We keep losing orders from builders of small feeders, dosing pumps and positioning tables. They want a NEMA 23 stepper motor that runs open loop, 200 full steps a turn, and they want one type that suits every driver they own. Those are 36 V two-phase choppers: old unipolar ones at 2 A a winding, and bipolar ones that can be set up to 1.5 A or up to 3 A. I want at least 1 Nm of holding torque on either bipolar driver and 0.8 Nm on the unipolar one. Plan on 50,000 a year and a works cost of about 12 euros.

It bolts to their existing brackets: 38.1 mm pilot, 1.6 high, and four M4 bolts on a 47.14 mm square. Couplings are bored 6.35, so the shaft has to be 6.35 +0/−0.012, standing out 20 mm in front and 16 mm behind for an encoder, each end with a flat 15 long and 5.8 across. Keep the body inside a 57 mm square and 60 mm long from mounting face to back. Only the wires may stand out, and the fitting that they leave through by up to 10 mm. Some of these ride on a moving carriage, so stay under 0.85 kg. Belts pull up to 60 N sideways at the front shaft's tip, and the shaft mustn't shift under 10 N endways.

It may stand holding all day in 40 °C air, with the windings never above 130 °C. The shops are dry but dusty, so keep swarf over 1 mm out of the windings. It must pass 500 V AC to the case for a minute, reach a terminal 250 mm away, and survive a 30 N tug on its wires. We're an ordinary motor maker with presses, winding, machining, grinding and assembly. Around us are foundries, forges, moulders, rubber and sheet-metal shops, board makers and the usual catalogue suppliers.

## Design

**What the brief fixes**

The bracket, couplings and drivers settle the outside and the step. That leaves the torque inside a 57 mm square, and the cost. I size the shaft for 75 N at the front tip and 15 N endways, above the 60 N and 10 N asked, because belts get overtightened. I size the torque path for 1.17 Nm.

**Getting 200 steps from two phases**

A claw-pole motor with a magnet rotor is cheap, but 200 steps need 100 magnet poles. On a rotor of 34 mm each would be π × 34 / 100 = 1.07 mm wide, too fine to magnetise strongly. I choose a hybrid: one axial magnet between two steel cores of 50 teeth, set half a tooth apart. The teeth make the fine pitch, and the magnet is a plain ring.

The tooth pitch is 7.2°. Eight stator poles stand 45° apart, which is 6.25 pitches, so neighbouring poles are a quarter pitch out of line. Switching from one phase to the other turns the rotor 1.8°.

**One winding for three drivers**

Each phase gets two equal windings, wound as two wires in hand over four poles. Unipolar drivers use one at a time. Bipolar ones use both, in series at 1.4 A or in parallel at 2.8 A. Six leads with centre taps would save two wires but rule out the parallel connection, so there are eight.

Each pole carries 24 turns of two 0.57 mm wires. A winding has about 0.7 Ω, so the copper loses 4 × 0.7 × 1.4² = 5.5 W at standstill.

**The stack is the housing**

A stack in an aluminium tube looks tidy, but a 2 mm wall inside the 57 mm square leaves 26.5 mm from the axis. The slots end at 25.6, so the yoke would be 0.9 mm thick. Without a tube it is 2.6, nearly half the pole's 5.6 mm width, which suits it because each pole's flux splits two ways. The painted stack, 56.4 square, is therefore the outer wall, clamped between two caps.

Four M3 × 45 screws pass outside the slots' slanted sides, on a rectangle of 50.5 × 33. The corners are fluted to leave room for the mounting bolts. The caps take 8 and 12.5 mm of the length and the stack 33.5. Filling the permitted 60 mm would add about 0.1 kg of steel that the torque doesn't need.

**Holding a 0.06 mm gap**

The stator bore is honed to 34 H6 and the rotor ground to 33.88 h6. Each cap centres itself in that bore with a register of 33.995. Register and bearing seat are turned in one chucking, so no clamping error comes between them.

The worst errors add up to an estimated 0.055 of the 0.060 mm. A wider gap would be easier to make but would cost torque.

**Rotor and shaft**

The shaft is stainless 303. It is non-magnetic, so it doesn't short the magnet it runs through. Bearings need something to seat against, but turned shoulders would need thicker bar. I use a nearly plain 8 mm barrel and two moulded spacers.

The cores press on with 0.012 mm of interference. That gives about 200,000 × 0.012 / 16 × 0.94 = 140 MPa, and at a friction of 0.1 each core holds about 18 Nm. At the loosest fit, 0.0045 mm, it still holds 7, against the motor's 1.17.

The 608 bearings sit 41.2 mm apart. The 75 N at the tip puts 75 × 65.2 / 41.2 = 119 N on the front one. Where the shaft drops to 6.35, bending is 75 × 20 / 25.1 = 60 MPa. The 0.4 fillet about doubles that to 120, against a fatigue limit near 240 for 303.

A wave washer behind the rear bearing pushes the rotor forward with an estimated 28 N, or 19 N at the loosest lengths. The front pocket's floor is the stop.

**Bringing out eight wires**

Loose sleeved splices would have to be tucked in by hand round the rear bearing's seat. A junction board on two posts gives each wire a place. All wires enter from below and are soldered on the open side. Joints cropped to 1 mm stand 0.7 from the rear cap's floor, so a polyester sheet goes between.

The leads leave through a rubber grommet that the stack squeezes into a notch in the cap. Its 1.3 mm holes grip leads 1.55 across, and its inner lip sits behind the wall, so a tug shouldn't reach the solder.

**Processes at 50,000 a year**

- **Caps:** die-cast, then turned and drilled. Milling from bar would turn most of each hollow cap into chips, which 12 euros won't bear. Zinc casts well too, but on about 36 cm³ it adds about 0.14 kg and uses up the mass margin. They are aluminium A380, with draft and 0.4 mm of stock on the fits.
- **Cores:** stamped from 0.5 mm electrical steel and interlocked. Teeth stay at least 1.5 sheets wide.
- **Insulators:** moulded in flame-retardant PA6, one from each end, with a straight pull. Slots and insulators leave 2 mm mouths for the winding needle.
- **Spacers:** moulded in PBT-GF30.
- **Shaft:** turned, flats milled, then ground between centres.
- **Grommet:** pressed in EPDM.
- **Label and insulating sheet:** cut on steel-rule dies.

Bearings, wave washer, screws, lead wire and the magnet are bought. The magnet comes unmagnetised, so the rotor attracts no grinding dust and slides freely into its narrow gap.

**Order of assembly**

1. Press on the first core, glue on the magnet, and press on the second core half a tooth round. Grind the teeth on the shaft's centres, then add spacers and bearings.
2. Push the insulators into the stack, wind, varnish and hone the bore.
3. Solder the leads to the board on the bench, with the grommet threaded on. Stake the board to its posts and solder the winding ends.
4. Put the sheet and wave washer into the rear cap, then the stator, the rotor, the front cap and the screws.
5. Magnetise the closed motor, test and label it.

**Check against the brief**

- **Steps:** met, 200 a turn.
- **Holding torque:** to be tested. I estimate 1.17 Nm bipolar and 0.9 Nm unipolar.
- **Drivers:** met, set to 2 A, 1.4 A and 2.8 A, within their 2, 1.5 and 3 A.
- **Bracket and shaft ends:** met: pilot 38.1 × 1.6, M4 holes on 47.14, ends 6.35 +0/−0.012, 20 and 16 long, flats 15 long and 5.8 across.
- **Body:** met, 56.4 square (56.5 over the label) and 54 long. The wire exit stands out 5.8.
- **Mass:** met. Cores 0.46, caps 0.10, copper 0.09 and the rest 0.11 make about 0.76 kg, under 0.85.
- **60 N sideways:** to be tested. The shaft is strong enough for 75 N, but 60 N bends it by 60 × 24 × 41.2² / (15.6 × 200,000 × 201) = 0.004 mm at the rotor. That leaves 0.001 of the air gap, before any magnetic pull.
- **10 N endways:** to be tested. I estimate a preload of 19 N at its lowest.
- **130 °C in 40 °C air:** to be tested. About 6 W warm over 0.0185 m² at 10 W/m²K heats the case by some 32 K, and the winding runs hotter. The PA6 needs an ageing test at that temperature.
- **Swarf:** to be tested. Flat joints, the grommet and the bearing shields do the sealing. The parts list must say 608-2Z, as a plain 608 is open.
- **500 V:** to be tested on every motor.
- **Reach:** met, 305 mm of lead outside the grommet for the 250.
- **30 N tug:** to be tested. I estimate a grip of 35 N at worst.
- **12 euros:** not costed. Die-cast caps, stamped cores, moulded spacers and the plain shaft barrel serve it, but parts and labour must be added up before release.

I see three weak spots. The thick wire keeps the winding cool, but 0.7 Ω means that a constant-voltage driver may give only about 1.4 V. The air gap has almost no tolerance to spare. This stays open until the magnetic pull is worked out; if the rotor can touch, the bearing seats need less play or the rotor a smaller diameter. And the motor can't be serviced, because the magnetised rotor snaps against the bore and picks up steel dust when it is pulled out. You have yet to say whether exchanging it whole will do.

design.py (build123d, millimetres) builds the pieces and their assembly, and ends with product, the parts list, where each made piece names the folder of its shop programs. Its other words: bodies: what moves as one, the first standing still; joins: how the copies of a body hold; joints: a tree, each at 0 in the pose drawn; flexible: thin and springy; cables: drawn only; order: each copy with the way it comes from, and how far; show: about six seconds of the product at work; set: formed after fitting; in_place: wound, tied or threaded where it sits; yearly: how many are made in a year; spec: the ratings, loads, sizes and flows of such a product; harnesses: wires and cables with their ends, holds and runs, cut to length; tolerances: datums, sizes and fits that matter, by piece.

FILE: design.py
"""NEMA 23 hybrid stepper motor: 1.8 degrees a step, 1.17 Nm, eight leads, two shaft ends.

In every piece but the label, z runs along the shaft and +x points to the side where the leads leave.
"""
from math import cos, radians, sin, tan

from build123d import *


# Body
SQUARE, LENGTH = 56.4, 54
FRONT, STACK = 8, 33.5
REAR = LENGTH - FRONT - STACK
AXIS_H = SQUARE / 2
CORNER_D, CORNER_BLEND, FLUTE_R, FLUTE_BLEND = 66.6, 3, 4, 0.8
LABEL_L, LABEL_W, LABEL_T, LABEL_R, LABEL_GAP = 26.5, 31, 0.1, 2, 0.6

# NEMA 23 mounting face
HOLE_SQUARE, MOUNT_D, MOUNT_SINK = 47.14, 4.5, 4.9  # for M4 bolts
PILOT_D, PILOT_H, PILOT_FACE_D, PILOT_LEAD = 38.1, 1.6, 34.5, 0.4
FLANGE_T, FLANGE_R = 5, 5

# Tie screws, M3 with a small pan head
HEAD_D, HEAD_H, RECESS_D, RECESS_DEPTH = 5, 2, 6.2, 2.2
SCREW_X, SCREW_Y = 50.5, 33
SCREW_D, SCREW_PITCH, SCREW_L, SCREW_CLEAR = 3, 0.5, 45, 3.4
TAP_DRILL, TAP_DEPTH, DRILL_DEPTH = 2.5, 7.5, 9.5

# Stator
POLES, POLE_TEETH, POLE_W = 8, 6, 5.6
POLE_PITCH = 360 / POLES
BORE_D, SHOE_BACK, YOKE_IN, MOUTH_W, SLOT_R = 34, 19, 25.6, 2, 0.8  # the bore is honed to H6

# Rotor
TEETH, GROOVE_W, GROOVE_DEPTH, AIR_GAP = 50, 1.3, 0.8, 0.06
TOOTH_PITCH = 360 / TEETH
STEP = TOOTH_PITCH / 4
ROTOR_D = BORE_D - 2 * AIR_GAP
CORE_L, CORE_BORE = 13, 8.02  # the bore passes clear over the journals
MAGNET_D, MAGNET_BORE, MAGNET_T, GLUE_LINE = 32, 8.2, 2.5, 0.05
ROTOR_L = 2 * (CORE_L + GLUE_LINE) + MAGNET_T
SPACER_D, SPACER_BORE, SPACER_L = 11.5, 8.2, 2.8
BEARING_BORE, BEARING_D, BEARING_W = 8, 22, 7  # bearing 608
INNER_RING_D, SHIELD_BORE, BALL_CIRCLE, BALL_D = 12.5, 13, 15, 4
WAVE_D, WAVE_BORE, WAVE_T, WAVES = 21.6, 16, 0.2, 3
WAVE_FREE, WAVE_FITTED = 1.7, 0.8  # 28 N of preload, 19 to 38 N with the stack 0.3 long or short
MIDDLE = -FRONT - STACK / 2
ROTOR_MIDDLE = MIDDLE + 0.15  # so that the wave washer goes flat before a core meets the rear cap

# Shaft, with NEMA 23 ends
END_D, FRONT_END, FLAT_L, FLAT_ACROSS, SHAFT_CHAMFER = 6.35, 20, 15, 5.8, 0.4
REAR_END = -LENGTH - 16
END_UNDER = 0.012  # the ends may be so much under size and never over
JOURNAL_D, SEAT_D = BEARING_BORE + 0.004, CORE_BORE + 0.012  # k5 for bearing 608, a light press fit for the cores
TAPER_L, TAPER_ANGLE, SHOULDER_R = 0.5, 15, 0.4
OVER_BEARINGS = ROTOR_L + 2 * (SPACER_L + BEARING_W)
BARREL_L = OVER_BEARINGS + 2 * TAPER_L
FRONT_STOP, REAR_STOP = ROTOR_MIDDLE + OVER_BEARINGS / 2, ROTOR_MIDDLE - OVER_BEARINGS / 2
CENTRE_DRILL, CENTRE_D, CENTRE_DEPTH = 1.6, 3.35, 3  # centre hole DIN 332 A1.6
SHAFT_POSE = 2 * TOOTH_PITCH

# Caps; depths count from the face that lies on the stack
SHAFT_HOLE, EDGE = 10.5, 0.4
OUTER_DRAFT, INNER_DRAFT, CAST_R, STOCK = 1, 3, 1, 0.4
CAP_FLOOR, ROOM_IN, ROOM_R = 1.8, 26.2, 2.2  # the front room's radius leaves a wall at the screw recesses
REGISTER_D, REGISTER_H = BORE_D - 0.005, 1.8  # fine-turned to IT6, it bears on three sheets
REGISTER_POSITION = 0.02  # the zone for its axis, about that of the bearing seat
POCKET_D, RELIEF_D, RELIEF_DEPTH, LEAD_IN = BEARING_D + 0.01, 16, 0.4, 0.3  # the middle of H7
GATE_W, BAY_D = 20, 6.2
FRONT_POCKET = FRONT + FRONT_STOP
REAR_POCKET = WAVE_FITTED - REAR_STOP - FRONT - STACK

# Insulators and coils
LINER_PLAY, LINER_T, LINER_L, MOULD_DRAFT = 0.03, 0.8, 16.7, 0.5  # the two liners meet within 0.1
SHUT_OFF = 3  # the lean of the liners' open edges, where steel shuts on steel
LINER_ROOT = LINER_PLAY + LINER_T
LINER = LINER_ROOT + LINER_L * tan(radians(MOULD_DRAFT))
COLLAR_OUT, COLLAR_H, COLLAR_R, FLANGE_WALL, GUIDE_W = 25.7, 4.5, 2, 1.2, 2
FLANGE_OUT = SHOE_BACK + LINER_ROOT
POST_R, POST_ANGLE = 26.5, 55  # behind the collar, clear of the winding needle
POST_D, POST_H, PEG_D, STAKE_D, STAKE_H = 2.4, 8, 1.4, 2.6, 0.6
TURNS, COIL_BUILD, COIL_R, NEEDLE_GAP = 24, 4.5, 1.2, 1.5  # up to eight layers of seven wires
WIRE_D = 0.57
COIL_IN, COIL_OUT = SHOE_BACK + LINER, YOKE_IN - LINER

# Junction board, grommet, leads and insulating sheet
BOARD_T, BOARD_IN, BOARD_OUT, BOARD_FROM, EAR_D, PEG_HOLE, ROUTER_R = 1, 18.4, 24.8, 9, 4, 1.6, 0.8
LEADS, LEAD_WIRE, STRAND_D, STRIPPED = 8, "AWG22 XLPE", 0.75, 3.5  # UL 3266, 300 V, 125 C, 1.55 across
LEAD_L = 305  # from the grommet to the stripped end
LEAD_INSIDE, LEAD_DIP = 8.3, 20  # from the joint to the middle of the grommet, and the angle to the board
PAD_ROW, PAD_PITCH = 20.8, 2.2
GROMMET_IN, GROMMET_OUT, GROMMET_NECK, GROMMET_LIP, REBATE = 25.8, 34, 20, 1.5, 27.2
GROMMET_H, GROMMET_W = REAR - CAP_FLOOR, GROMMET_NECK + 2 * GROMMET_LIP
GROMMET_SQUEEZE = 0.6  # at each end; the register enters the bore before the rubber bears
GRIP_D, GRIP_MOUTH, GRIP_H, SLEEVE_T = 1.3, 1.8, 6.8, 4  # the holes squeeze the leads, and keep them off the coil
GRIP_L = GROMMET_OUT - GROMMET_IN
FILM_D, FILM_BORE, FILM_T = 49, 38.2, 0.19  # the insulating sheet lies between the fillets of the rear cap's floor

# Circuit. Each phase is two wires in hand over four poles, wound one way and the other in turn.
AMPS = 2  # in any one wire, wired unipolar
PHASES = {"A": (0, 2, 4, 6), "B": (1, 3, 5, 7)}
COIL_WIRE, ENAMELS = "AWG23 enamel", {1: "orange", 2: "red"}  # solderable, class 155; winding 1 natural, 2 dyed
# Pad by pad along the board: the leads, and the pairs of winding ends. The white leads' tracers aren't drawn
LEAD_COLOURS = {"B1_END": "white-red", "B2_END": "yellow", "A1_END": "white-black", "A2_END": "orange",
                "B1_START": "red", "B2_START": "white-yellow", "A1_START": "black", "A2_START": "white-orange"}
LEAD_REFS = {net: f"J{n}" for n, net in enumerate(LEAD_COLOURS, 1)}
END_REFS = {("B", "END"): "J9", ("A", "END"): "J10", ("B", "START"): "J11", ("A", "START"): "J12"}

# Winding wires over the coils' rear ends; heights count from the stack
TRACKS, SPANS, CROSS_H = {"A": 23.4, "B": 21}, {"A": 12.5, "B": 10.5}, 6.5  # a crossover's radius, half length and height
FLANK_Y, FLANK_H, CROWN_H = 6.6, 3.8, 5  # where wires leave a coil
# Each pair of winding ends: its free length, and its way from the pads (outward, round the stator, up).
TAILS = {("A", "START"): (7.5, (0, -3, -2)), ("A", "END"): (10, (2, -3, -2)),
         ("B", "START"): (3.2, (0, -1, -1)), ("B", "END"): (3.2, (0, -1, -1))}

MOUNT_HOLES = GridLocations(HOLE_SQUARE, HOLE_SQUARE, 2, 2).locations
SCREWS = GridLocations(SCREW_X, SCREW_Y, 2, 2).locations
POSTS = PolarLocations(POST_R, 2, -POST_ANGLE, 2 * POST_ANGLE, endpoint=True).locations
LEAD_PADS = [(PAD_ROW, (n - (LEADS - 1) / 2) * PAD_PITCH) for n in range(LEADS)]
END_PADS = [Vector(PAD_ROW, n * PAD_PITCH).rotate(Axis.Z, side * POLE_PITCH) for side in (-1, 1) for n in (1.5, 0.5, -0.5, -1.5)]
ON_BASE = (Align.CENTER, Align.CENTER, Align.MIN)


def level(z):
    return Plane.XY.offset(z)


def octagon(to_flat, radius=0):
    with BuildSketch(mode=Mode.PRIVATE) as shape:
        RegularPolygon(to_flat, POLES, major_radius=False, rotation=POLE_PITCH / 2)
        if radius:
            fillet(shape.vertices(), radius)
    return shape.sketch


def body_outline(inset=0):
    """The square with its corners fluted for the mounting bolts."""
    with BuildSketch(mode=Mode.PRIVATE) as outline:
        Rectangle(SQUARE - 2 * inset, SQUARE - 2 * inset)
        Circle(CORNER_D / 2 - inset, mode=Mode.INTERSECT)
        fillet(outline.vertices(), CORNER_BLEND)
        with Locations(*MOUNT_HOLES):
            Circle(FLUTE_R + inset, mode=Mode.SUBTRACT)
        fillet(outline.vertices(Select.LAST), FLUTE_BLEND)
    return outline.sketch


def slots(inset=0, radius=SLOT_R):
    """The eight winding slots, without their mouths."""
    with BuildSketch(mode=Mode.PRIVATE) as room:
        add(octagon(YOKE_IN - inset))
        add(octagon(SHOE_BACK + inset), mode=Mode.SUBTRACT)
        with PolarLocations(YOKE_IN, POLES):
            Rectangle(YOKE_IN, POLE_W + 2 * inset, mode=Mode.SUBTRACT)
        if radius:
            fillet(room.vertices(), radius)
    return room.sketch


def ring(outside, bore, height):
    with BuildPart(mode=Mode.PRIVATE) as part:
        Cylinder(outside / 2, height, align=ON_BASE)
        Hole(bore / 2)
    return part.part


def cap_core(height, pocket, radius, boss=0, bays=()):
    """What the die leaves hollow in a cap: the room for the coil ends and the board's posts, the bearing pocket and the shaft hole."""
    hub_end = -REGISTER_H - STOCK
    with BuildPart(mode=Mode.PRIVATE) as core:
        with BuildSketch(level(hub_end)):
            add(octagon(ROOM_IN - hub_end * tan(radians(INNER_DRAFT))))
            for bay in bays:
                with Locations(bay):
                    Circle(BAY_D / 2)
            fillet(vertices(), radius + CAST_R)
            Circle(BORE_D / 2 + STOCK, mode=Mode.SUBTRACT)
        extrude(amount=height - CAP_FLOOR - hub_end, taper=INNER_DRAFT)
        fillet(core.edges().group_by(Axis.Z)[-1], radius)
        with BuildSketch(level(hub_end)):
            Circle(BEARING_D / 2 - STOCK)
        extrude(amount=pocket + REGISTER_H, taper=INNER_DRAFT)
        fillet(core.edges(Select.LAST).group_by(Axis.Z)[-1], CAST_R)
        with BuildSketch(level(pocket - STOCK)):
            Circle(SHAFT_HOLE / 2 - STOCK)
        extrude(amount=height + boss - pocket + STOCK, taper=INNER_DRAFT)
    return core.part


def cap_turning(pocket):
    """What the lathe takes from a cap's inner side: rim, register, bearing seat, relief and shaft hole."""
    register, seat = REGISTER_D / 2, POCKET_D / 2
    with BuildPart(mode=Mode.PRIVATE) as chips:
        with BuildSketch(Plane.XZ):
            Polygon((0, -LENGTH), (SQUARE, -LENGTH), (SQUARE, 0), (COIL_IN, 0),
                    (COIL_IN, RELIEF_DEPTH), (register, RELIEF_DEPTH),
                    (register, LEAD_IN - REGISTER_H), (register - LEAD_IN, -REGISTER_H),
                    (seat + LEAD_IN, -REGISTER_H), (seat, LEAD_IN - REGISTER_H), (seat, pocket),
                    (RELIEF_D / 2, pocket), (RELIEF_D / 2, pocket + RELIEF_DEPTH),
                    (SHAFT_HOLE / 2, pocket + RELIEF_DEPTH), (SHAFT_HOLE / 2, LENGTH), (0, LENGTH), align=None)
        revolve(axis=Axis.Z)
    return chips.part


def screw_recesses():
    """Open to the flange's edge."""
    with BuildPart(mode=Mode.PRIVATE) as recesses:
        with BuildSketch(level(FRONT - RECESS_DEPTH)):
            with GridLocations(SCREW_X + RECESS_D, SCREW_Y, 2, 2):
                SlotCenterToCenter(RECESS_D, RECESS_D)
        extrude(amount=FLANGE_T, taper=-INNER_DRAFT)
    return recesses.part


def front_casting():
    """The front cap as it leaves the die, which parts at the flange's edge break."""
    parting, back = FRONT - EDGE, FRONT - FLANGE_T
    with BuildPart(mode=Mode.PRIVATE) as cap:
        with BuildSketch(level(-STOCK)):
            add(body_outline(inset=0.1))
        extrude(amount=back + STOCK)
        draft(cap.faces().filter_by(Plane.XY, reverse=True), level(back), -OUTER_DRAFT)
        with BuildSketch(level(parting)) as flange:
            RectangleRounded(SQUARE, SQUARE, FLANGE_R)
        extrude(amount=back - parting, taper=OUTER_DRAFT)
        extrude(flange.sketch, amount=EDGE + STOCK, taper=45)
        with BuildSketch(level(parting)):  # land for the gate on the leads' side
            Rectangle(AXIS_H, GATE_W, align=(Align.MIN, Align.CENTER))
        extrude(amount=EDGE + STOCK)
        with BuildSketch(level(FRONT + STOCK)):  # pilot
            Circle(PILOT_D / 2 + STOCK)
        extrude(amount=PILOT_H, taper=INNER_DRAFT)
        with BuildSketch(level(-STOCK)):  # hub
            Circle(SHOE_BACK)
        extrude(amount=-REGISTER_H)
        add(cap_core(FRONT, FRONT_POCKET, ROOM_R, PILOT_H + STOCK), mode=Mode.SUBTRACT)
        add(screw_recesses(), mode=Mode.SUBTRACT)
    return cap.part


def make_front_cap():
    with BuildPart() as cap:
        add(front_casting())
        add(cap_turning(FRONT_POCKET), mode=Mode.SUBTRACT)
        with BuildSketch(Plane.XZ):  # NEMA 23 mounting face and pilot
            with Locations((0, FRONT)):
                Polygon((PILOT_D / 2, 0), (SQUARE, 0), (SQUARE, FRONT), (0, FRONT), (0, PILOT_H),
                        (PILOT_FACE_D / 2, PILOT_H), (PILOT_D / 2, PILOT_H - PILOT_LEAD), align=None)
        revolve(axis=Axis.Z, mode=Mode.SUBTRACT)
        with Locations(level(FRONT + PILOT_H)):
            CounterSinkHole(SHAFT_HOLE / 2, SHAFT_HOLE / 2 + LEAD_IN, counter_sink_angle=90)
        with Locations(level(FRONT)), Locations(*MOUNT_HOLES):
            CounterSinkHole(MOUNT_D / 2, MOUNT_SINK / 2, counter_sink_angle=90)
        with Locations(*SCREWS):
            Hole(SCREW_CLEAR / 2)
    return cap.part


def lead_notch(inner=COIL_OUT - CAST_R, bottom=-STOCK, top=GROMMET_H):
    """The gap in the rear cap's wall, with a square rebate inside that takes a pull on the leads."""
    with BuildPart(mode=Mode.PRIVATE) as notch:
        with BuildSketch(level(bottom)):
            Rectangle(2 * REBATE, GROMMET_W)
            Rectangle(2 * (AXIS_H + GROMMET_LIP), GROMMET_NECK)
        extrude(amount=top - bottom)
        draft(notch.faces().filter_by(Plane.XY, reverse=True), level(-STOCK), INNER_DRAFT)
        split(bisect_by=Plane.YZ.offset(inner))
    return notch.part


def rear_casting():
    """The rear cap as it leaves the die, which parts at the rim."""
    with BuildPart(mode=Mode.PRIVATE) as cap:
        with BuildSketch(level(-STOCK)):
            add(body_outline())
        extrude(amount=REAR + STOCK)
        draft(cap.faces().filter_by(Plane.XY, reverse=True), level(-STOCK), OUTER_DRAFT)
        chamfer(cap.edges().group_by(Axis.Z)[-1], LEAD_IN)
        with BuildSketch(level(-STOCK)):  # hub
            Circle(SHOE_BACK)
        extrude(amount=-REGISTER_H)
        add(cap_core(REAR, REAR_POCKET, CAST_R, bays=POSTS), mode=Mode.SUBTRACT)
        add(lead_notch(), mode=Mode.SUBTRACT)
    return cap.part


def make_rear_cap():
    with BuildPart() as cap:
        add(rear_casting())
        add(cap_turning(REAR_POCKET), mode=Mode.SUBTRACT)
        with Locations(-Plane.XY), Locations(*SCREWS):  # M3
            Hole(SCREW_D / 2, TAP_DEPTH)
            Hole(TAP_DRILL / 2, DRILL_DEPTH)
    return cap.part


def make_stator_core(stock=0):
    """Eight poles with teeth at the rotor's pitch; stock is what the hone takes from the bore."""
    groove = BORE_D / 2 + GROOVE_DEPTH - GROOVE_W
    span = (POLE_TEETH - 2) * TOOTH_PITCH
    with BuildPart() as core:
        with BuildSketch():
            add(body_outline())
            Circle(BORE_D / 2 - stock, mode=Mode.SUBTRACT)
            add(slots(), mode=Mode.SUBTRACT)
            with PolarLocations(SHOE_BACK, POLES, POLE_PITCH / 2):
                Rectangle(POLE_W, MOUTH_W, mode=Mode.SUBTRACT)
            with PolarLocations(0, POLES), PolarLocations(groove, POLE_TEETH - 1, -span / 2, span, endpoint=True):
                SlotOverall(2 * GROOVE_W, GROOVE_W, mode=Mode.SUBTRACT)
            with Locations(*SCREWS):
                Circle(SCREW_CLEAR / 2, mode=Mode.SUBTRACT)
        extrude(amount=STACK)
    return core.part


def make_rotor_core(stock=0):
    """Fifty teeth; stock is what is ground from them and from the bore."""
    with BuildPart() as core:
        with BuildSketch():
            Circle(ROTOR_D / 2 + stock)
            Circle(CORE_BORE / 2 - stock, mode=Mode.SUBTRACT)
            with PolarLocations(ROTOR_D / 2 - GROOVE_DEPTH + GROOVE_W, TEETH):
                SlotOverall(2 * GROOVE_W, GROOVE_W, mode=Mode.SUBTRACT)
        extrude(amount=CORE_L)
    return core.part


def make_magnet():
    """Magnetised along z: the front core is north, the rear one south."""
    return ring(MAGNET_D, MAGNET_BORE, MAGNET_T)


def make_spacer():
    """Between a core and the inner ring of its bearing."""
    return ring(SPACER_D, SPACER_BORE, SPACER_L)


def barrel_profile():
    """Radius and z along the shaft's thick length: the cores' seat between two journals, each with its lead."""
    lead = JOURNAL_D / 2 - TAPER_L * tan(radians(TAPER_ANGLE))
    half = [(SEAT_D / 2, ROTOR_L / 2), (lead, ROTOR_L / 2 + TAPER_L), (JOURNAL_D / 2, ROTOR_L / 2 + 2 * TAPER_L),
            (JOURNAL_D / 2, OVER_BEARINGS / 2), (lead, BARREL_L / 2)]
    return [(r, ROTOR_MIDDLE + way * z) for way in (-1, 1) for r, z in half[::way]]


def make_shaft():
    """z = 0 lies in the mounting face."""
    with BuildPart() as shaft:
        with BuildSketch(Plane.XZ):
            Polygon((0, ROTOR_MIDDLE - BARREL_L / 2), *barrel_profile(), (0, ROTOR_MIDDLE + BARREL_L / 2), align=None)
        revolve(axis=Axis.Z)
        with Locations(level(REAR_END)):
            Cylinder(END_D / 2, FRONT_END - REAR_END, align=ON_BASE)
        rear_tip, *necks, front_tip = shaft.edges().filter_by(GeomType.CIRCLE).group_by(SortBy.RADIUS)[0].sort_by(Axis.Z)
        fillet(necks, SHOULDER_R)
        chamfer([rear_tip, front_tip], SHAFT_CHAMFER)
        with Locations(level(FRONT_END), -level(REAR_END)):
            CounterSinkHole(CENTRE_DRILL / 2, CENTRE_D / 2, CENTRE_DEPTH, counter_sink_angle=60)
        with Locations((0, FLAT_ACROSS, FRONT_END - FLAT_L), (0, FLAT_ACROSS, REAR_END)):
            Box(END_D, END_D, FLAT_L, align=ON_BASE, mode=Mode.SUBTRACT)
    return shaft.part


def mouths(height, lean):
    """The gaps in an insulator that the winding needle passes; they widen away from the stack's end."""
    with BuildPart(mode=Mode.PRIVATE) as gaps:
        with BuildSketch(), PolarLocations(SHOE_BACK, POLES, POLE_PITCH / 2):
            Rectangle(POLE_W, MOUTH_W)
        extrude(amount=height, taper=-lean)
    return gaps.part


def liner_cores():
    """The mould's pins in the slot liners; they taper as the outside does, so that the wall stays even."""
    with BuildPart(mode=Mode.PRIVATE) as cores:
        extrude(slots(LINER_ROOT, radius=0), amount=-LINER_L, taper=MOULD_DRAFT)
        add(mouths(-LINER_L, SHUT_OFF), mode=Mode.SUBTRACT)
    return cores.part


def make_front_insulator():
    """Slot liners below z = 0, the stack's end; above it a saddle and a tip flange on each pole, and a collar round all."""
    with BuildPart(mode=Mode.PRIVATE) as insulator:
        extrude(slots(LINER_PLAY), amount=-LINER_L, taper=MOULD_DRAFT)
        add(mouths(-LINER_L, SHUT_OFF), mode=Mode.SUBTRACT)
        add(liner_cores(), mode=Mode.SUBTRACT)
        for outside, inside in ((COLLAR_OUT, YOKE_IN - LINER_ROOT), (FLANGE_OUT, FLANGE_OUT - FLANGE_WALL)):
            extrude(octagon(outside, COLLAR_R) - octagon(inside), amount=COLLAR_H, taper=MOULD_DRAFT)
        with BuildSketch(*[Plane.YZ.rotated((0, 0, n * POLE_PITCH)).offset(SHOE_BACK) for n in range(POLES)]):
            Rectangle(POLE_W + 2 * LINER_ROOT, LINER, align=(Align.CENTER, Align.MIN))
            fillet(vertices().group_by(Axis.Y)[-1], LINER_T)
        extrude(amount=YOKE_IN - SHOE_BACK)
        add(mouths(COLLAR_H, MOULD_DRAFT), mode=Mode.SUBTRACT)
    return insulator.part


def make_rear_insulator(staked=True):
    """The same, with wire guides for the crossovers, three of which bear the board, and two posts whose pegs are staked over it."""
    with BuildPart() as insulator:
        add(make_front_insulator())
        with BuildSketch(level(COLLAR_H)):
            with PolarLocations(FLANGE_OUT - FLANGE_WALL / 2, POLES):
                Rectangle(FLANGE_WALL - 0.1, GUIDE_W)
        extrude(amount=POST_H - COLLAR_H, taper=MOULD_DRAFT)
        with BuildSketch():
            with Locations(*POSTS):
                Circle(POST_D / 2)
        extrude(amount=POST_H, taper=MOULD_DRAFT)
        with Locations(level(POST_H)), Locations(*POSTS):
            Cylinder(PEG_D / 2, BOARD_T, align=ON_BASE)
        with Locations(level(POST_H + BOARD_T)), Locations(*POSTS):
            if staked:
                Cylinder(STAKE_D / 2, STAKE_H, align=ON_BASE)
            else:
                Cylinder(PEG_D / 2, STAKE_H * (STAKE_D / PEG_D) ** 2, align=ON_BASE)
    return insulator.part


def make_coil():
    """The room that the winding fills round the pole on +x; it narrows toward the shoe, as the slot does."""
    slant = radians(POLE_PITCH / 2)
    narrowing = POLE_W / 2 + LINER + COIL_BUILD + NEEDLE_GAP / 2 / cos(slant) - COIL_IN * tan(slant)
    with BuildPart() as coil:
        with BuildSketch(Plane.YZ.offset(COIL_IN)):
            for build, mode in ((LINER + COIL_BUILD, Mode.ADD), (LINER, Mode.SUBTRACT)):
                RectangleRounded(POLE_W + 2 * build, STACK + 2 * build, build - 0.1, mode=mode)
        extrude(amount=COIL_OUT - COIL_IN)
        fillet(coil.faces().sort_by(Axis.X)[-1].outer_wire().edges(), COIL_R)
        at_shoe = coil.faces().sort_by(Axis.X)[0]
        chamfer(at_shoe.outer_wire().edges(), narrowing, narrowing / tan(slant), reference=at_shoe)
    return coil.part


def make_board():
    """All wires enter from below and are soldered on the open top: the leads in the middle, the winding ends on the wings."""
    with BuildPart() as board:
        with BuildSketch():
            add(octagon(BOARD_OUT))
            with Locations(*POSTS):
                Circle(EAR_D / 2)
            split(bisect_by=Plane.YZ.offset(BOARD_FROM))
            Circle(BOARD_IN, mode=Mode.SUBTRACT)
            fillet(vertices(), ROUTER_R)
        extrude(amount=BOARD_T)
        with Locations(*POSTS):
            Hole(PEG_HOLE / 2)
    return board.part


def make_grommet():
    """At its free height, so that it stands into the stack and the cap that squeeze it."""
    with BuildPart() as grommet:
        add(lead_notch(GROMMET_IN, -GROMMET_SQUEEZE, GROMMET_H + GROMMET_SQUEEZE))  # inner lip and neck
        split(bisect_by=Plane.YZ.offset(AXIS_H), keep=Keep.BOTTOM)
        with BuildSketch(Plane.YZ.offset(AXIS_H)), Locations((0, GROMMET_H / 2)):  # outer lip
            Rectangle(GROMMET_W, GROMMET_H + 2 * GROMMET_SQUEEZE)
        extrude(amount=GROMMET_LIP)
        with BuildSketch(Plane.YZ.offset(AXIS_H)), Locations((0, GRIP_H)):  # sleeve
            SlotOverall(GROMMET_NECK, SLEEVE_T)
        extrude(amount=GROMMET_OUT - AXIS_H)
        with Locations(Plane.YZ.offset(GROMMET_OUT)), Locations(*[(y, GRIP_H) for _, y in LEAD_PADS]):
            CounterSinkHole(GRIP_D / 2, GRIP_MOUTH / 2, counter_sink_angle=60)
    return grommet.part


def make_insulating_sheet():
    """Between the board's solder joints and the rear cap, for the test at 500 V."""
    return ring(FILM_D, FILM_BORE, FILM_T)


def make_label():
    with BuildPart() as label:
        with BuildSketch():
            RectangleRounded(LABEL_L, LABEL_W, LABEL_R)
        extrude(amount=LABEL_T)
    return label.part


def make_inner_ring():
    with BuildPart() as inner:
        add(ring(INNER_RING_D, BEARING_BORE, BEARING_W))
        with Locations(level(BEARING_W / 2)):  # raceway
            Torus(BALL_CIRCLE / 2, BALL_D / 2 + 0.03, mode=Mode.SUBTRACT)
    return inner.part


def make_outer_ring():
    with BuildPart() as outer:
        add(ring(BEARING_D, SHIELD_BORE, BEARING_W))
        with Locations(level(BEARING_W / 2)):  # the row of balls
            Torus(BALL_CIRCLE / 2, BALL_D / 2)
    return outer.part


def make_wave_washer():
    """At its free height, so that its crests stand into the bearing and the cap that it presses apart."""
    rise = (WAVE_FREE - WAVE_T) / 2
    rims = [Edge.make_spline([Vector(d / 2 * cos(a), d / 2 * sin(a), rise * (1 - cos(WAVES * a)))
                              for a in map(radians, range(0, 360, 10))], periodic=True) for d in (WAVE_BORE, WAVE_D)]
    with BuildPart() as washer:
        add(Solid.extrude(Face.make_surface_from_curves(*rims), (0, 0, WAVE_T)))
    return washer.part


def make_screw():
    with BuildPart() as screw:
        Cylinder(HEAD_D / 2, HEAD_H, align=ON_BASE)
        fillet(screw.edges().sort_by(Axis.Z)[-1], 1)
        with BuildSketch(Plane.XZ, Plane.YZ):  # cross recess
            Polygon((-1.6, HEAD_H), (-0.5, 0.4), (0.5, 0.4), (1.6, HEAD_H), align=None)
        extrude(amount=0.4, both=True, mode=Mode.SUBTRACT)
        with BuildSketch():
            Circle(SCREW_D / 2)
        extrude(amount=-SCREW_L)
    return screw.part


def on_axis(x, turn=0, way=1):
    """Puts a piece's z on the motor's axis, x ahead of the mounting face, pointing forward or (way = -1) back."""
    return Plane((x, 0, AXIS_H), x_dir=(0, 1, 0), z_dir=(way, 0, 0)).location * Rot(0, 0, turn)


STACK_FRONT = on_axis(-FRONT)
STACK_REAR = on_axis(-FRONT - STACK, way=-1)
COILS = [f"Coil-{n + 1}" for n in range(POLES)]

# The leads lie in a loose knot: x, y, z of the bundle's middle, how far the leads lie from that, and how far the bundle is twisted.
KNOT = [(-41.5, 52.5, 26, 2.5, -15), (-37.5, 57, 25.5, 2.2, -20), (-28, 65, 24, 2.2, -5), (-18, 72, 22, 2.2, 45),
        (-6.5, 79, 19.5, 2.1, 80), (4, 85.5, 15.5, 2.2, 65), (15, 88, 13, 2.3, 25), (26, 80.5, 17, 2.2, -25),
        (24, 67.5, 19.5, 2.5, -90), (10.5, 56, 19.5, 3, -140), (-2, 47, 23.5, 3.1, -180), (-12, 40.5, 29, 2.6, -210),
        (-26.5, 38.5, 31.5, 2.2, -230), (-32.5, 44.5, 31, 2.1, -240), (-32.5, 51.5, 29.5, 2.2, -245), (-23, 60.5, 27, 2.2, -245),
        (-12.5, 65.5, 26.5, 2.2, -245), (-3, 71, 21, 2.2, -225), (1.5, 77.5, 14.5, 2.2, -190), (1.5, 85.5, 10, 2.2, -185),
        (3, 91, 12, 2.1, -190), (6.5, 93, 16, 2.3, -180), (18, 81.5, 18.5, 2.3, -170), (21, 77.5, 13, 2.5, -140)]
LAY = (0, 1, 7, 2, 3, 6, 5, 4)  # each lead's place round the bundle
LEAD_TIPS = [(30, 79.5, 5.5), (19.5, 73, 7), (29, 79, 4), (25, 67.5, 9.5), (19, 78.5, 3.5), (31, 83.5, 2.5), (32, 77.5, 6.5), (12, 79.5, 3)]
LEAD_POINTS = 80


def inside(x, y, z, pole=0):
    """A point over the stack's rear face; x runs out along that pole."""
    return (STACK_REAR * Rot(0, 0, pole * POLE_PITCH) * Pos(x, y, z)).position


def heading(x, y, z, pole=0):
    return (inside(x, y, z, pole) - inside(0, 0, 0)).normalized()


def coil_end(pole, at, out):
    return {"on": COILS[pole], "by": "lead", "at": inside(*at, pole), "out": heading(*out, pole), "row": heading(1, 0, 0, pole)}


def coil_flank(pole, track, side=1):
    """Both wires leave a coil toward the next pole, or (side = -1) toward the one before."""
    return coil_end(pole, (track, side * FLANK_Y, FLANK_H), (-1, 3 * side, 1))


def coil_crown(pole):
    """Both wires rise aslant to the pads over their own coil."""
    return coil_end(pole, (PAD_ROW, PAD_PITCH + CROWN_H - POST_H, CROWN_H), (0, 1, 1))


def pair(phase, net, start, end):
    return [[f"{phase}{n}_{net}", f"{start}.{n}", f"{end}.{n}", f"{COIL_WIRE} {colour}", AMPS] for n, colour in ENAMELS.items()]


def crossovers():
    """The winding wires run on uncut from coil to coil, behind the wire guides, and are varnished to the coil that they pass."""
    ends, holds, runs, wires = {}, {}, [], []
    for phase, poles in PHASES.items():
        track, span = TRACKS[phase], SPANS[phase]
        for link, pole in enumerate(poles[:-1], 1):
            start, over, end = f"out{pole + 1}", f"varnish{pole + 2}", f"in{pole + 3}"
            ends[start], ends[end] = coil_flank(pole, track), coil_flank(pole + 2, track, -1)
            holds[over] = {"by": "glue", "on": COILS[pole + 1], "at": inside(track, 0, CROSS_H, pole + 1),
                           "along": heading(0, 1, 0, pole + 1)}
            runs.append([start, span, over, span, end])
            wires += pair(phase, f"LINK{link}", start, end)
    return {"name": "Crossovers", "after": COILS[-1], "ends": ends, "holds": holds, "runs": runs, "wires": wires}


def winding_ends():
    """Start and end of each phase pass through the board's wings from below, and are soldered on top."""
    ends, runs, wires = {}, [], []
    for phase, (first, *_, last) in PHASES.items():
        for net, name, pole, wing, track in (("START", f"in{first + 1}", first, 1, PAD_ROW),
                                             ("END", f"out{last + 1}", last, POLES - 1, TRACKS[phase])):
            ref, (length, out) = END_REFS[phase, net], TAILS[phase, net]
            ends[name] = coil_crown(pole) if pole == wing else coil_flank(pole, track)
            ends[ref] = {"board": "Junction board-1", "ref": ref, "out": heading(*out, wing)}
            runs.append({"via": [name, length, ref], "dressed": True})
            wires += pair(phase, net, name, ref)
    return {"name": "Winding ends", "after": "Junction board-1", "ends": ends, "runs": runs, "wires": wires}


def lead_way(y, place, tip):
    """A lead's middle line, from its hole in the grommet through the knot."""
    middles = [inside(GROMMET_OUT, 0, GRIP_H), *(Vector(station[:3]) for station in KNOT), sum(map(Vector, LEAD_TIPS)) / LEADS]
    points, across = [inside(GROMMET_OUT, y, GRIP_H)], Vector(0, 0, 1)
    for before, middle, after, (*_, spread, twist) in zip(middles, middles[1:], middles[2:], KNOT):
        along = ((middle - before).normalized() + (after - middle).normalized()).normalized()
        across = (across - along * across.dot(along)).normalized()
        points.append(middle + across.rotate(Axis((0, 0, 0), along), 360 * place / LEADS + twist) * spread)
    return Spline(*points, tip, tangents=(heading(1, 0, 0), (Vector(tip) - points[-1]).normalized()), tangent_scalars=(1, 1))


LEAD_WAYS = [lead_way(y, place, tip) for (_, y), place, tip in zip(LEAD_PADS, LAY, LEAD_TIPS)]


def leads():
    """Each lead is hooked into the board from below and soldered on top; its own hole in the grommet takes the pull."""
    ends, holds, runs, wires = {}, {}, [], []
    for n, ((net, ref), (_, y), way) in enumerate(zip(LEAD_REFS.items(), LEAD_PADS, LEAD_WAYS), 1):
        grip, tip = f"grip{n}", f"tip{n}"
        ends[ref] = {"board": "Junction board-1", "ref": ref, "out": heading(1, 0, -tan(radians(LEAD_DIP)))}
        ends[tip] = {"by": "open", "at": way @ 1, "out": -(way % 1)}  # to the user's driver
        holds[grip] = {"by": "Grommet-1", "at": inside(GROMMET_IN + GRIP_L / 2, y, GRIP_H), "along": heading(1, 0, 0)}
        runs.append([ref, LEAD_INSIDE, grip])
        runs.append({"via": [grip, LEAD_L + GRIP_L / 2, *(way @ (k / LEAD_POINTS) for k in range(LEAD_POINTS)), tip], "dressed": True})
        wires.append([net, f"{ref}.1", f"{tip}.1", f"{LEAD_WIRE} {LEAD_COLOURS[net]}", AMPS])
    return {"name": "Leads", "after": "Grommet-1", "ends": ends, "holds": holds, "runs": runs, "wires": wires}


def tinned_tips():
    """The leads' stripped and tinned strands, beyond their insulation."""
    return [{"d": STRAND_D, "finish": "tin", "through": [["stator", way @ 1 + (way % 1) * s, way % 1] for s in (0, STRIPPED)]}
            for way in LEAD_WAYS]


if __name__ == "__main__":
    coil, rotor_core, spacer, screw = make_coil(), make_rotor_core(), make_spacer(), make_screw()
    inner_ring, outer_ring = make_inner_ring(), make_outer_ring()
    assembly = Compound(children=[
        on_axis(-FRONT, way=-1) * make_stator_core(),  # Stator core-1
        STACK_FRONT * make_front_cap(),  # Front cap-1
        STACK_REAR * make_rear_cap(),  # Rear cap-1
        STACK_FRONT * make_front_insulator(),  # Front insulator-1
        STACK_REAR * make_rear_insulator(),  # Rear insulator-1
        *[on_axis(MIDDLE, n * POLE_PITCH, way=-1) * coil for n in range(POLES)],  # Coil
        STACK_REAR * Pos(0, 0, POST_H) * make_board(),  # Junction board-1
        STACK_REAR * make_grommet(),  # Grommet-1
        STACK_REAR * Pos(0, 0, REAR - CAP_FLOOR - FILM_T) * make_insulating_sheet(),  # Insulating sheet-1
        on_axis(0, SHAFT_POSE) * make_shaft(),  # Shaft-1
        on_axis(ROTOR_MIDDLE + ROTOR_L / 2, way=-1) * rotor_core,  # Rotor core-1
        on_axis(ROTOR_MIDDLE - ROTOR_L / 2, TOOTH_PITCH / 2) * rotor_core,  # Rotor core-2
        on_axis(ROTOR_MIDDLE - MAGNET_T / 2) * make_magnet(),  # Magnet-1
        on_axis(ROTOR_MIDDLE + ROTOR_L / 2) * spacer,  # Spacer-1
        on_axis(ROTOR_MIDDLE - ROTOR_L / 2, way=-1) * spacer,  # Spacer-2
        on_axis(FRONT_STOP, way=-1) * inner_ring,  # Bearing inner ring-1
        on_axis(FRONT_STOP, way=-1) * outer_ring,  # Bearing outer ring-1
        on_axis(REAR_STOP) * inner_ring,  # Bearing inner ring-2
        on_axis(REAR_STOP) * outer_ring,  # Bearing outer ring-2
        on_axis(REAR_STOP - (WAVE_FITTED + WAVE_FREE) / 2) * make_wave_washer(),  # Wave washer-1
        *[on_axis(-RECESS_DEPTH) * place * screw for place in SCREWS],  # Tie screw
        Location((-FRONT - LABEL_GAP - LABEL_L / 2, 0, SQUARE)) * make_label(),  # Label-1
    ])

AHEAD, BEHIND = [1, 0, 0], [-1, 0, 0]

product = {
    "name": "NEMA 23 hybrid stepper motor",
    "yearly": 50000,
    "pieces": {
        "Stator core": {"folder": "stator_core", "material": "electrical steel M400-50A", "finish": "black paint"},
        "Front cap": {"folder": "front_cap", "material": "aluminium A380", "finish": "aluminium"},
        "Rear cap": {"folder": "rear_cap", "material": "aluminium A380", "finish": "aluminium"},
        "Front insulator": {"folder": "front_insulator", "material": "PA6 V0", "finish": "white plastic"},
        "Rear insulator": {"folder": "rear_insulator", "material": "PA6 V0", "finish": "white plastic", "set": True},
        "Coil": {"folder": "coil", "material": "copper winding", "finish": "copper"},
        "Junction board": {"folder": "board", "material": "FR4", "finish": "green plastic"},
        "Grommet": {"folder": "grommet", "material": "rubber EPDM", "finish": "black rubber"},
        "Insulating sheet": {"folder": "insulating_sheet", "material": "polyester film", "finish": "white plastic"},
        "Shaft": {"folder": "shaft", "material": "stainless steel 303", "finish": "stainless steel"},
        "Rotor core": {"folder": "rotor_core", "material": "electrical steel M400-50A", "finish": "steel"},
        "Spacer": {"folder": "spacer", "material": "PBT-GF30", "finish": "black plastic"},
        "Label": {"folder": "label", "material": "PET", "finish": "#ffffff plastic"},
        "Magnet": {"bought": f"NdFeB ring magnet N45SH {MAGNET_D} x {MAGNET_BORE} x {MAGNET_T}, nickel plated, unmagnetised",
                   "material": "magnet NdFeB", "finish": "nickel"},
        "Bearing inner ring": {"bought": "BEARING 608"},
        "Bearing outer ring": {"bought": "BEARING 608"},
        "Wave washer": {"bought": f"wave washer {WAVE_BORE} x {WAVE_D} x {WAVE_T}, {WAVE_FREE} high",
                        "material": "spring steel", "finish": "blackened steel", "flexible": True},
        "Tie screw": {"bought": f"small pan head screw M{SCREW_D}x{SCREW_L}, cross recess, with locking patch",
                      "material": "steel", "finish": "zinc steel",
                      "threads": [{"male": True, "d": SCREW_D, "pitch": SCREW_PITCH, "from": [0, 0, 0], "to": [0, 0, -SCREW_L]}]},
    },
    "bodies": {
        "stator": ["Stator core-1"],
        "rotor": ["Shaft-1", "Rotor core-1", "Rotor core-2", "Magnet-1", "Spacer-1", "Spacer-2",
                  "Bearing inner ring-1", "Bearing inner ring-2"],
    },
    "joins": [
        *[[f"Rotor core-{n}", "Shaft-1", "press"] for n in (1, 2)],  # with retaining compound
        *[["Magnet-1", f"Rotor core-{n}", "glue"] for n in (1, 2)],
        *[[f"Bearing inner ring-{n}", "Shaft-1", "press"] for n in (1, 2)],
        # The coils are wound tight and varnished
        *[[name, f"{end} insulator-1", "glue"] for name in COILS for end in ("Front", "Rear")],
        ["Rear insulator-1", "Junction board-1", "stake"],
        ["Insulating sheet-1", "Rear cap-1", "glue"],  # its own acrylic adhesive
        ["Label-1", "Stator core-1", "glue"],
    ],
    "joints": [{"name": "shaft", "type": "hinge", "on": "stator", "moves": "rotor", "at": [MIDDLE, 0, AXIS_H], "axis": AHEAD}],
    "harnesses": [crossovers(), winding_ends(), leads()],
    "cables": tinned_tips(),
    "order": [
        {"group": "rotor", "steps": [
            {"put": ["Shaft-1"]},
            {"put": ["Rotor core-1"], "from": AHEAD, "travel": 50},  # pressed to a stop, measured from the shaft's end
            {"put": ["Magnet-1"], "from": BEHIND, "travel": 50},
            {"put": ["Rotor core-2"], "from": BEHIND, "travel": 50},  # the ram stops a glue line short of the magnet
            # The teeth of both cores are now ground together, between the shaft's centres.
            {"put": ["Spacer-1"], "from": AHEAD, "travel": 35},
            {"put": ["Bearing inner ring-1", "Bearing outer ring-1"], "from": AHEAD, "travel": 35},
            {"put": ["Spacer-2"], "from": BEHIND, "travel": 35},
            {"put": ["Bearing inner ring-2", "Bearing outer ring-2"], "from": BEHIND, "travel": 35},
        ]},
        {"group": "wound stator", "steps": [
            {"put": ["Stator core-1"]},
            {"put": ["Front insulator-1"], "from": AHEAD, "travel": 20},
            {"put": ["Rear insulator-1"], "from": BEHIND, "travel": 20},
            *[{"put": [COILS[pole] for pole in phase], "in_place": "wound"} for phase in PHASES.values()],
            # The crossovers wait on the winder's hooks, clear of the needle, and are now laid on the coil ends.
            # The coils are varnished, with the winding ends held clear, and then the bore is honed.
            # Board and grommet come with their leads, which are threaded and soldered on the bench.
            {"put": ["Junction board-1", "Grommet-1"], "from": BEHIND, "travel": 15},
            # The pegs are staked, the winding ends soldered, and all joints cropped to 1.
        ]},
        {"put": ["Rear cap-1"]},
        {"put": ["Insulating sheet-1"], "from": AHEAD, "travel": 15},
        {"put": ["Wave washer-1"], "from": AHEAD, "travel": 15},
        {"put": ["@wound stator"], "from": AHEAD, "travel": 20},
        {"put": ["@rotor"], "from": AHEAD, "travel": 75},
        {"put": ["Front cap-1"], "from": AHEAD, "travel": 35},
        {"put": [f"Tie screw-{n + 1}" for n in range(len(SCREWS))], "from": AHEAD, "travel": 55},
        # The closed motor is now magnetised along its shaft, and tested.
        {"put": ["Label-1"], "from": [0, 0, 1], "travel": 10},
    ],
    "show": [
        *[{"move": {"shaft": n * STEP}, "seconds": 0.2} for n in range(1, 5)],  # A+, B+, A-, B-: one tooth
        *[{"move": {"shaft": angle}, "seconds": 0.6} for angle in (90, 180, 270, 360)],
        {"move": {"shaft": -360}, "seconds": 2},
        {"move": {"shaft": 0}, "seconds": 1},
    ],
    "tolerances": {
        "Shaft": {"features": [{"at": [SEAT_D / 2, 0, ROTOR_MIDDLE], "size": "js5"},
                               {"at": [JOURNAL_D / 2, 0, FRONT_STOP - BEARING_W / 2], "size": "js5"},
                               {"at": [JOURNAL_D / 2, 0, REAR_STOP + BEARING_W / 2], "size": "js5"},
                               *[{"at": [0, -END_D / 2, z], "size": [-END_UNDER, 0]} for z in (FRONT_END - FLAT_L, REAR_END + FLAT_L)]]},
        "Rotor core": {"features": [{"at": [0, 0, CORE_L / 2], "d": CORE_BORE, "size": "JS6"},
                                    {"at": [0, 0, CORE_L / 2], "d": ROTOR_D, "size": "h6"}]},
        "Stator core": {"features": [{"at": [0, 0, STACK / 2], "d": BORE_D, "size": "H6"}]},
        # Register and bearing seat centre the rotor in the air gap.
        **{cap: {"features": [{"at": [REGISTER_D / 2, 0, -REGISTER_H / 2], "size": "js6", "position": REGISTER_POSITION},
                              {"at": [POCKET_D / 2, 0, BEARING_W / 2], "size": "JS7"}]}
           for cap in ("Front cap", "Rear cap")},
    },
    "spec": {
        "size": [FRONT_END - REAR_END, None, SQUARE],
        "grams": 700,
        "volts": 36,  # the supply of the driver, which limits the current
        "watts": 14,  # the loss that the frame is rated for, bolted to metal; the copper takes 6 W of it, the iron more with speed
        "mates": [["Front cap-1", "NEMA 23 motor"]],
        "loads": [{"joint": "shaft", "newton_metres": 1.17},
                  {"on": "Shaft-1", "newtons": 75, "way": [0, 0, -1], "at": [FRONT_END, 0, AXIS_H]},
                  {"on": "Shaft-1", "newtons": 15, "way": BEHIND, "at": [FRONT_END, 0, AXIS_H]}],
    },
}
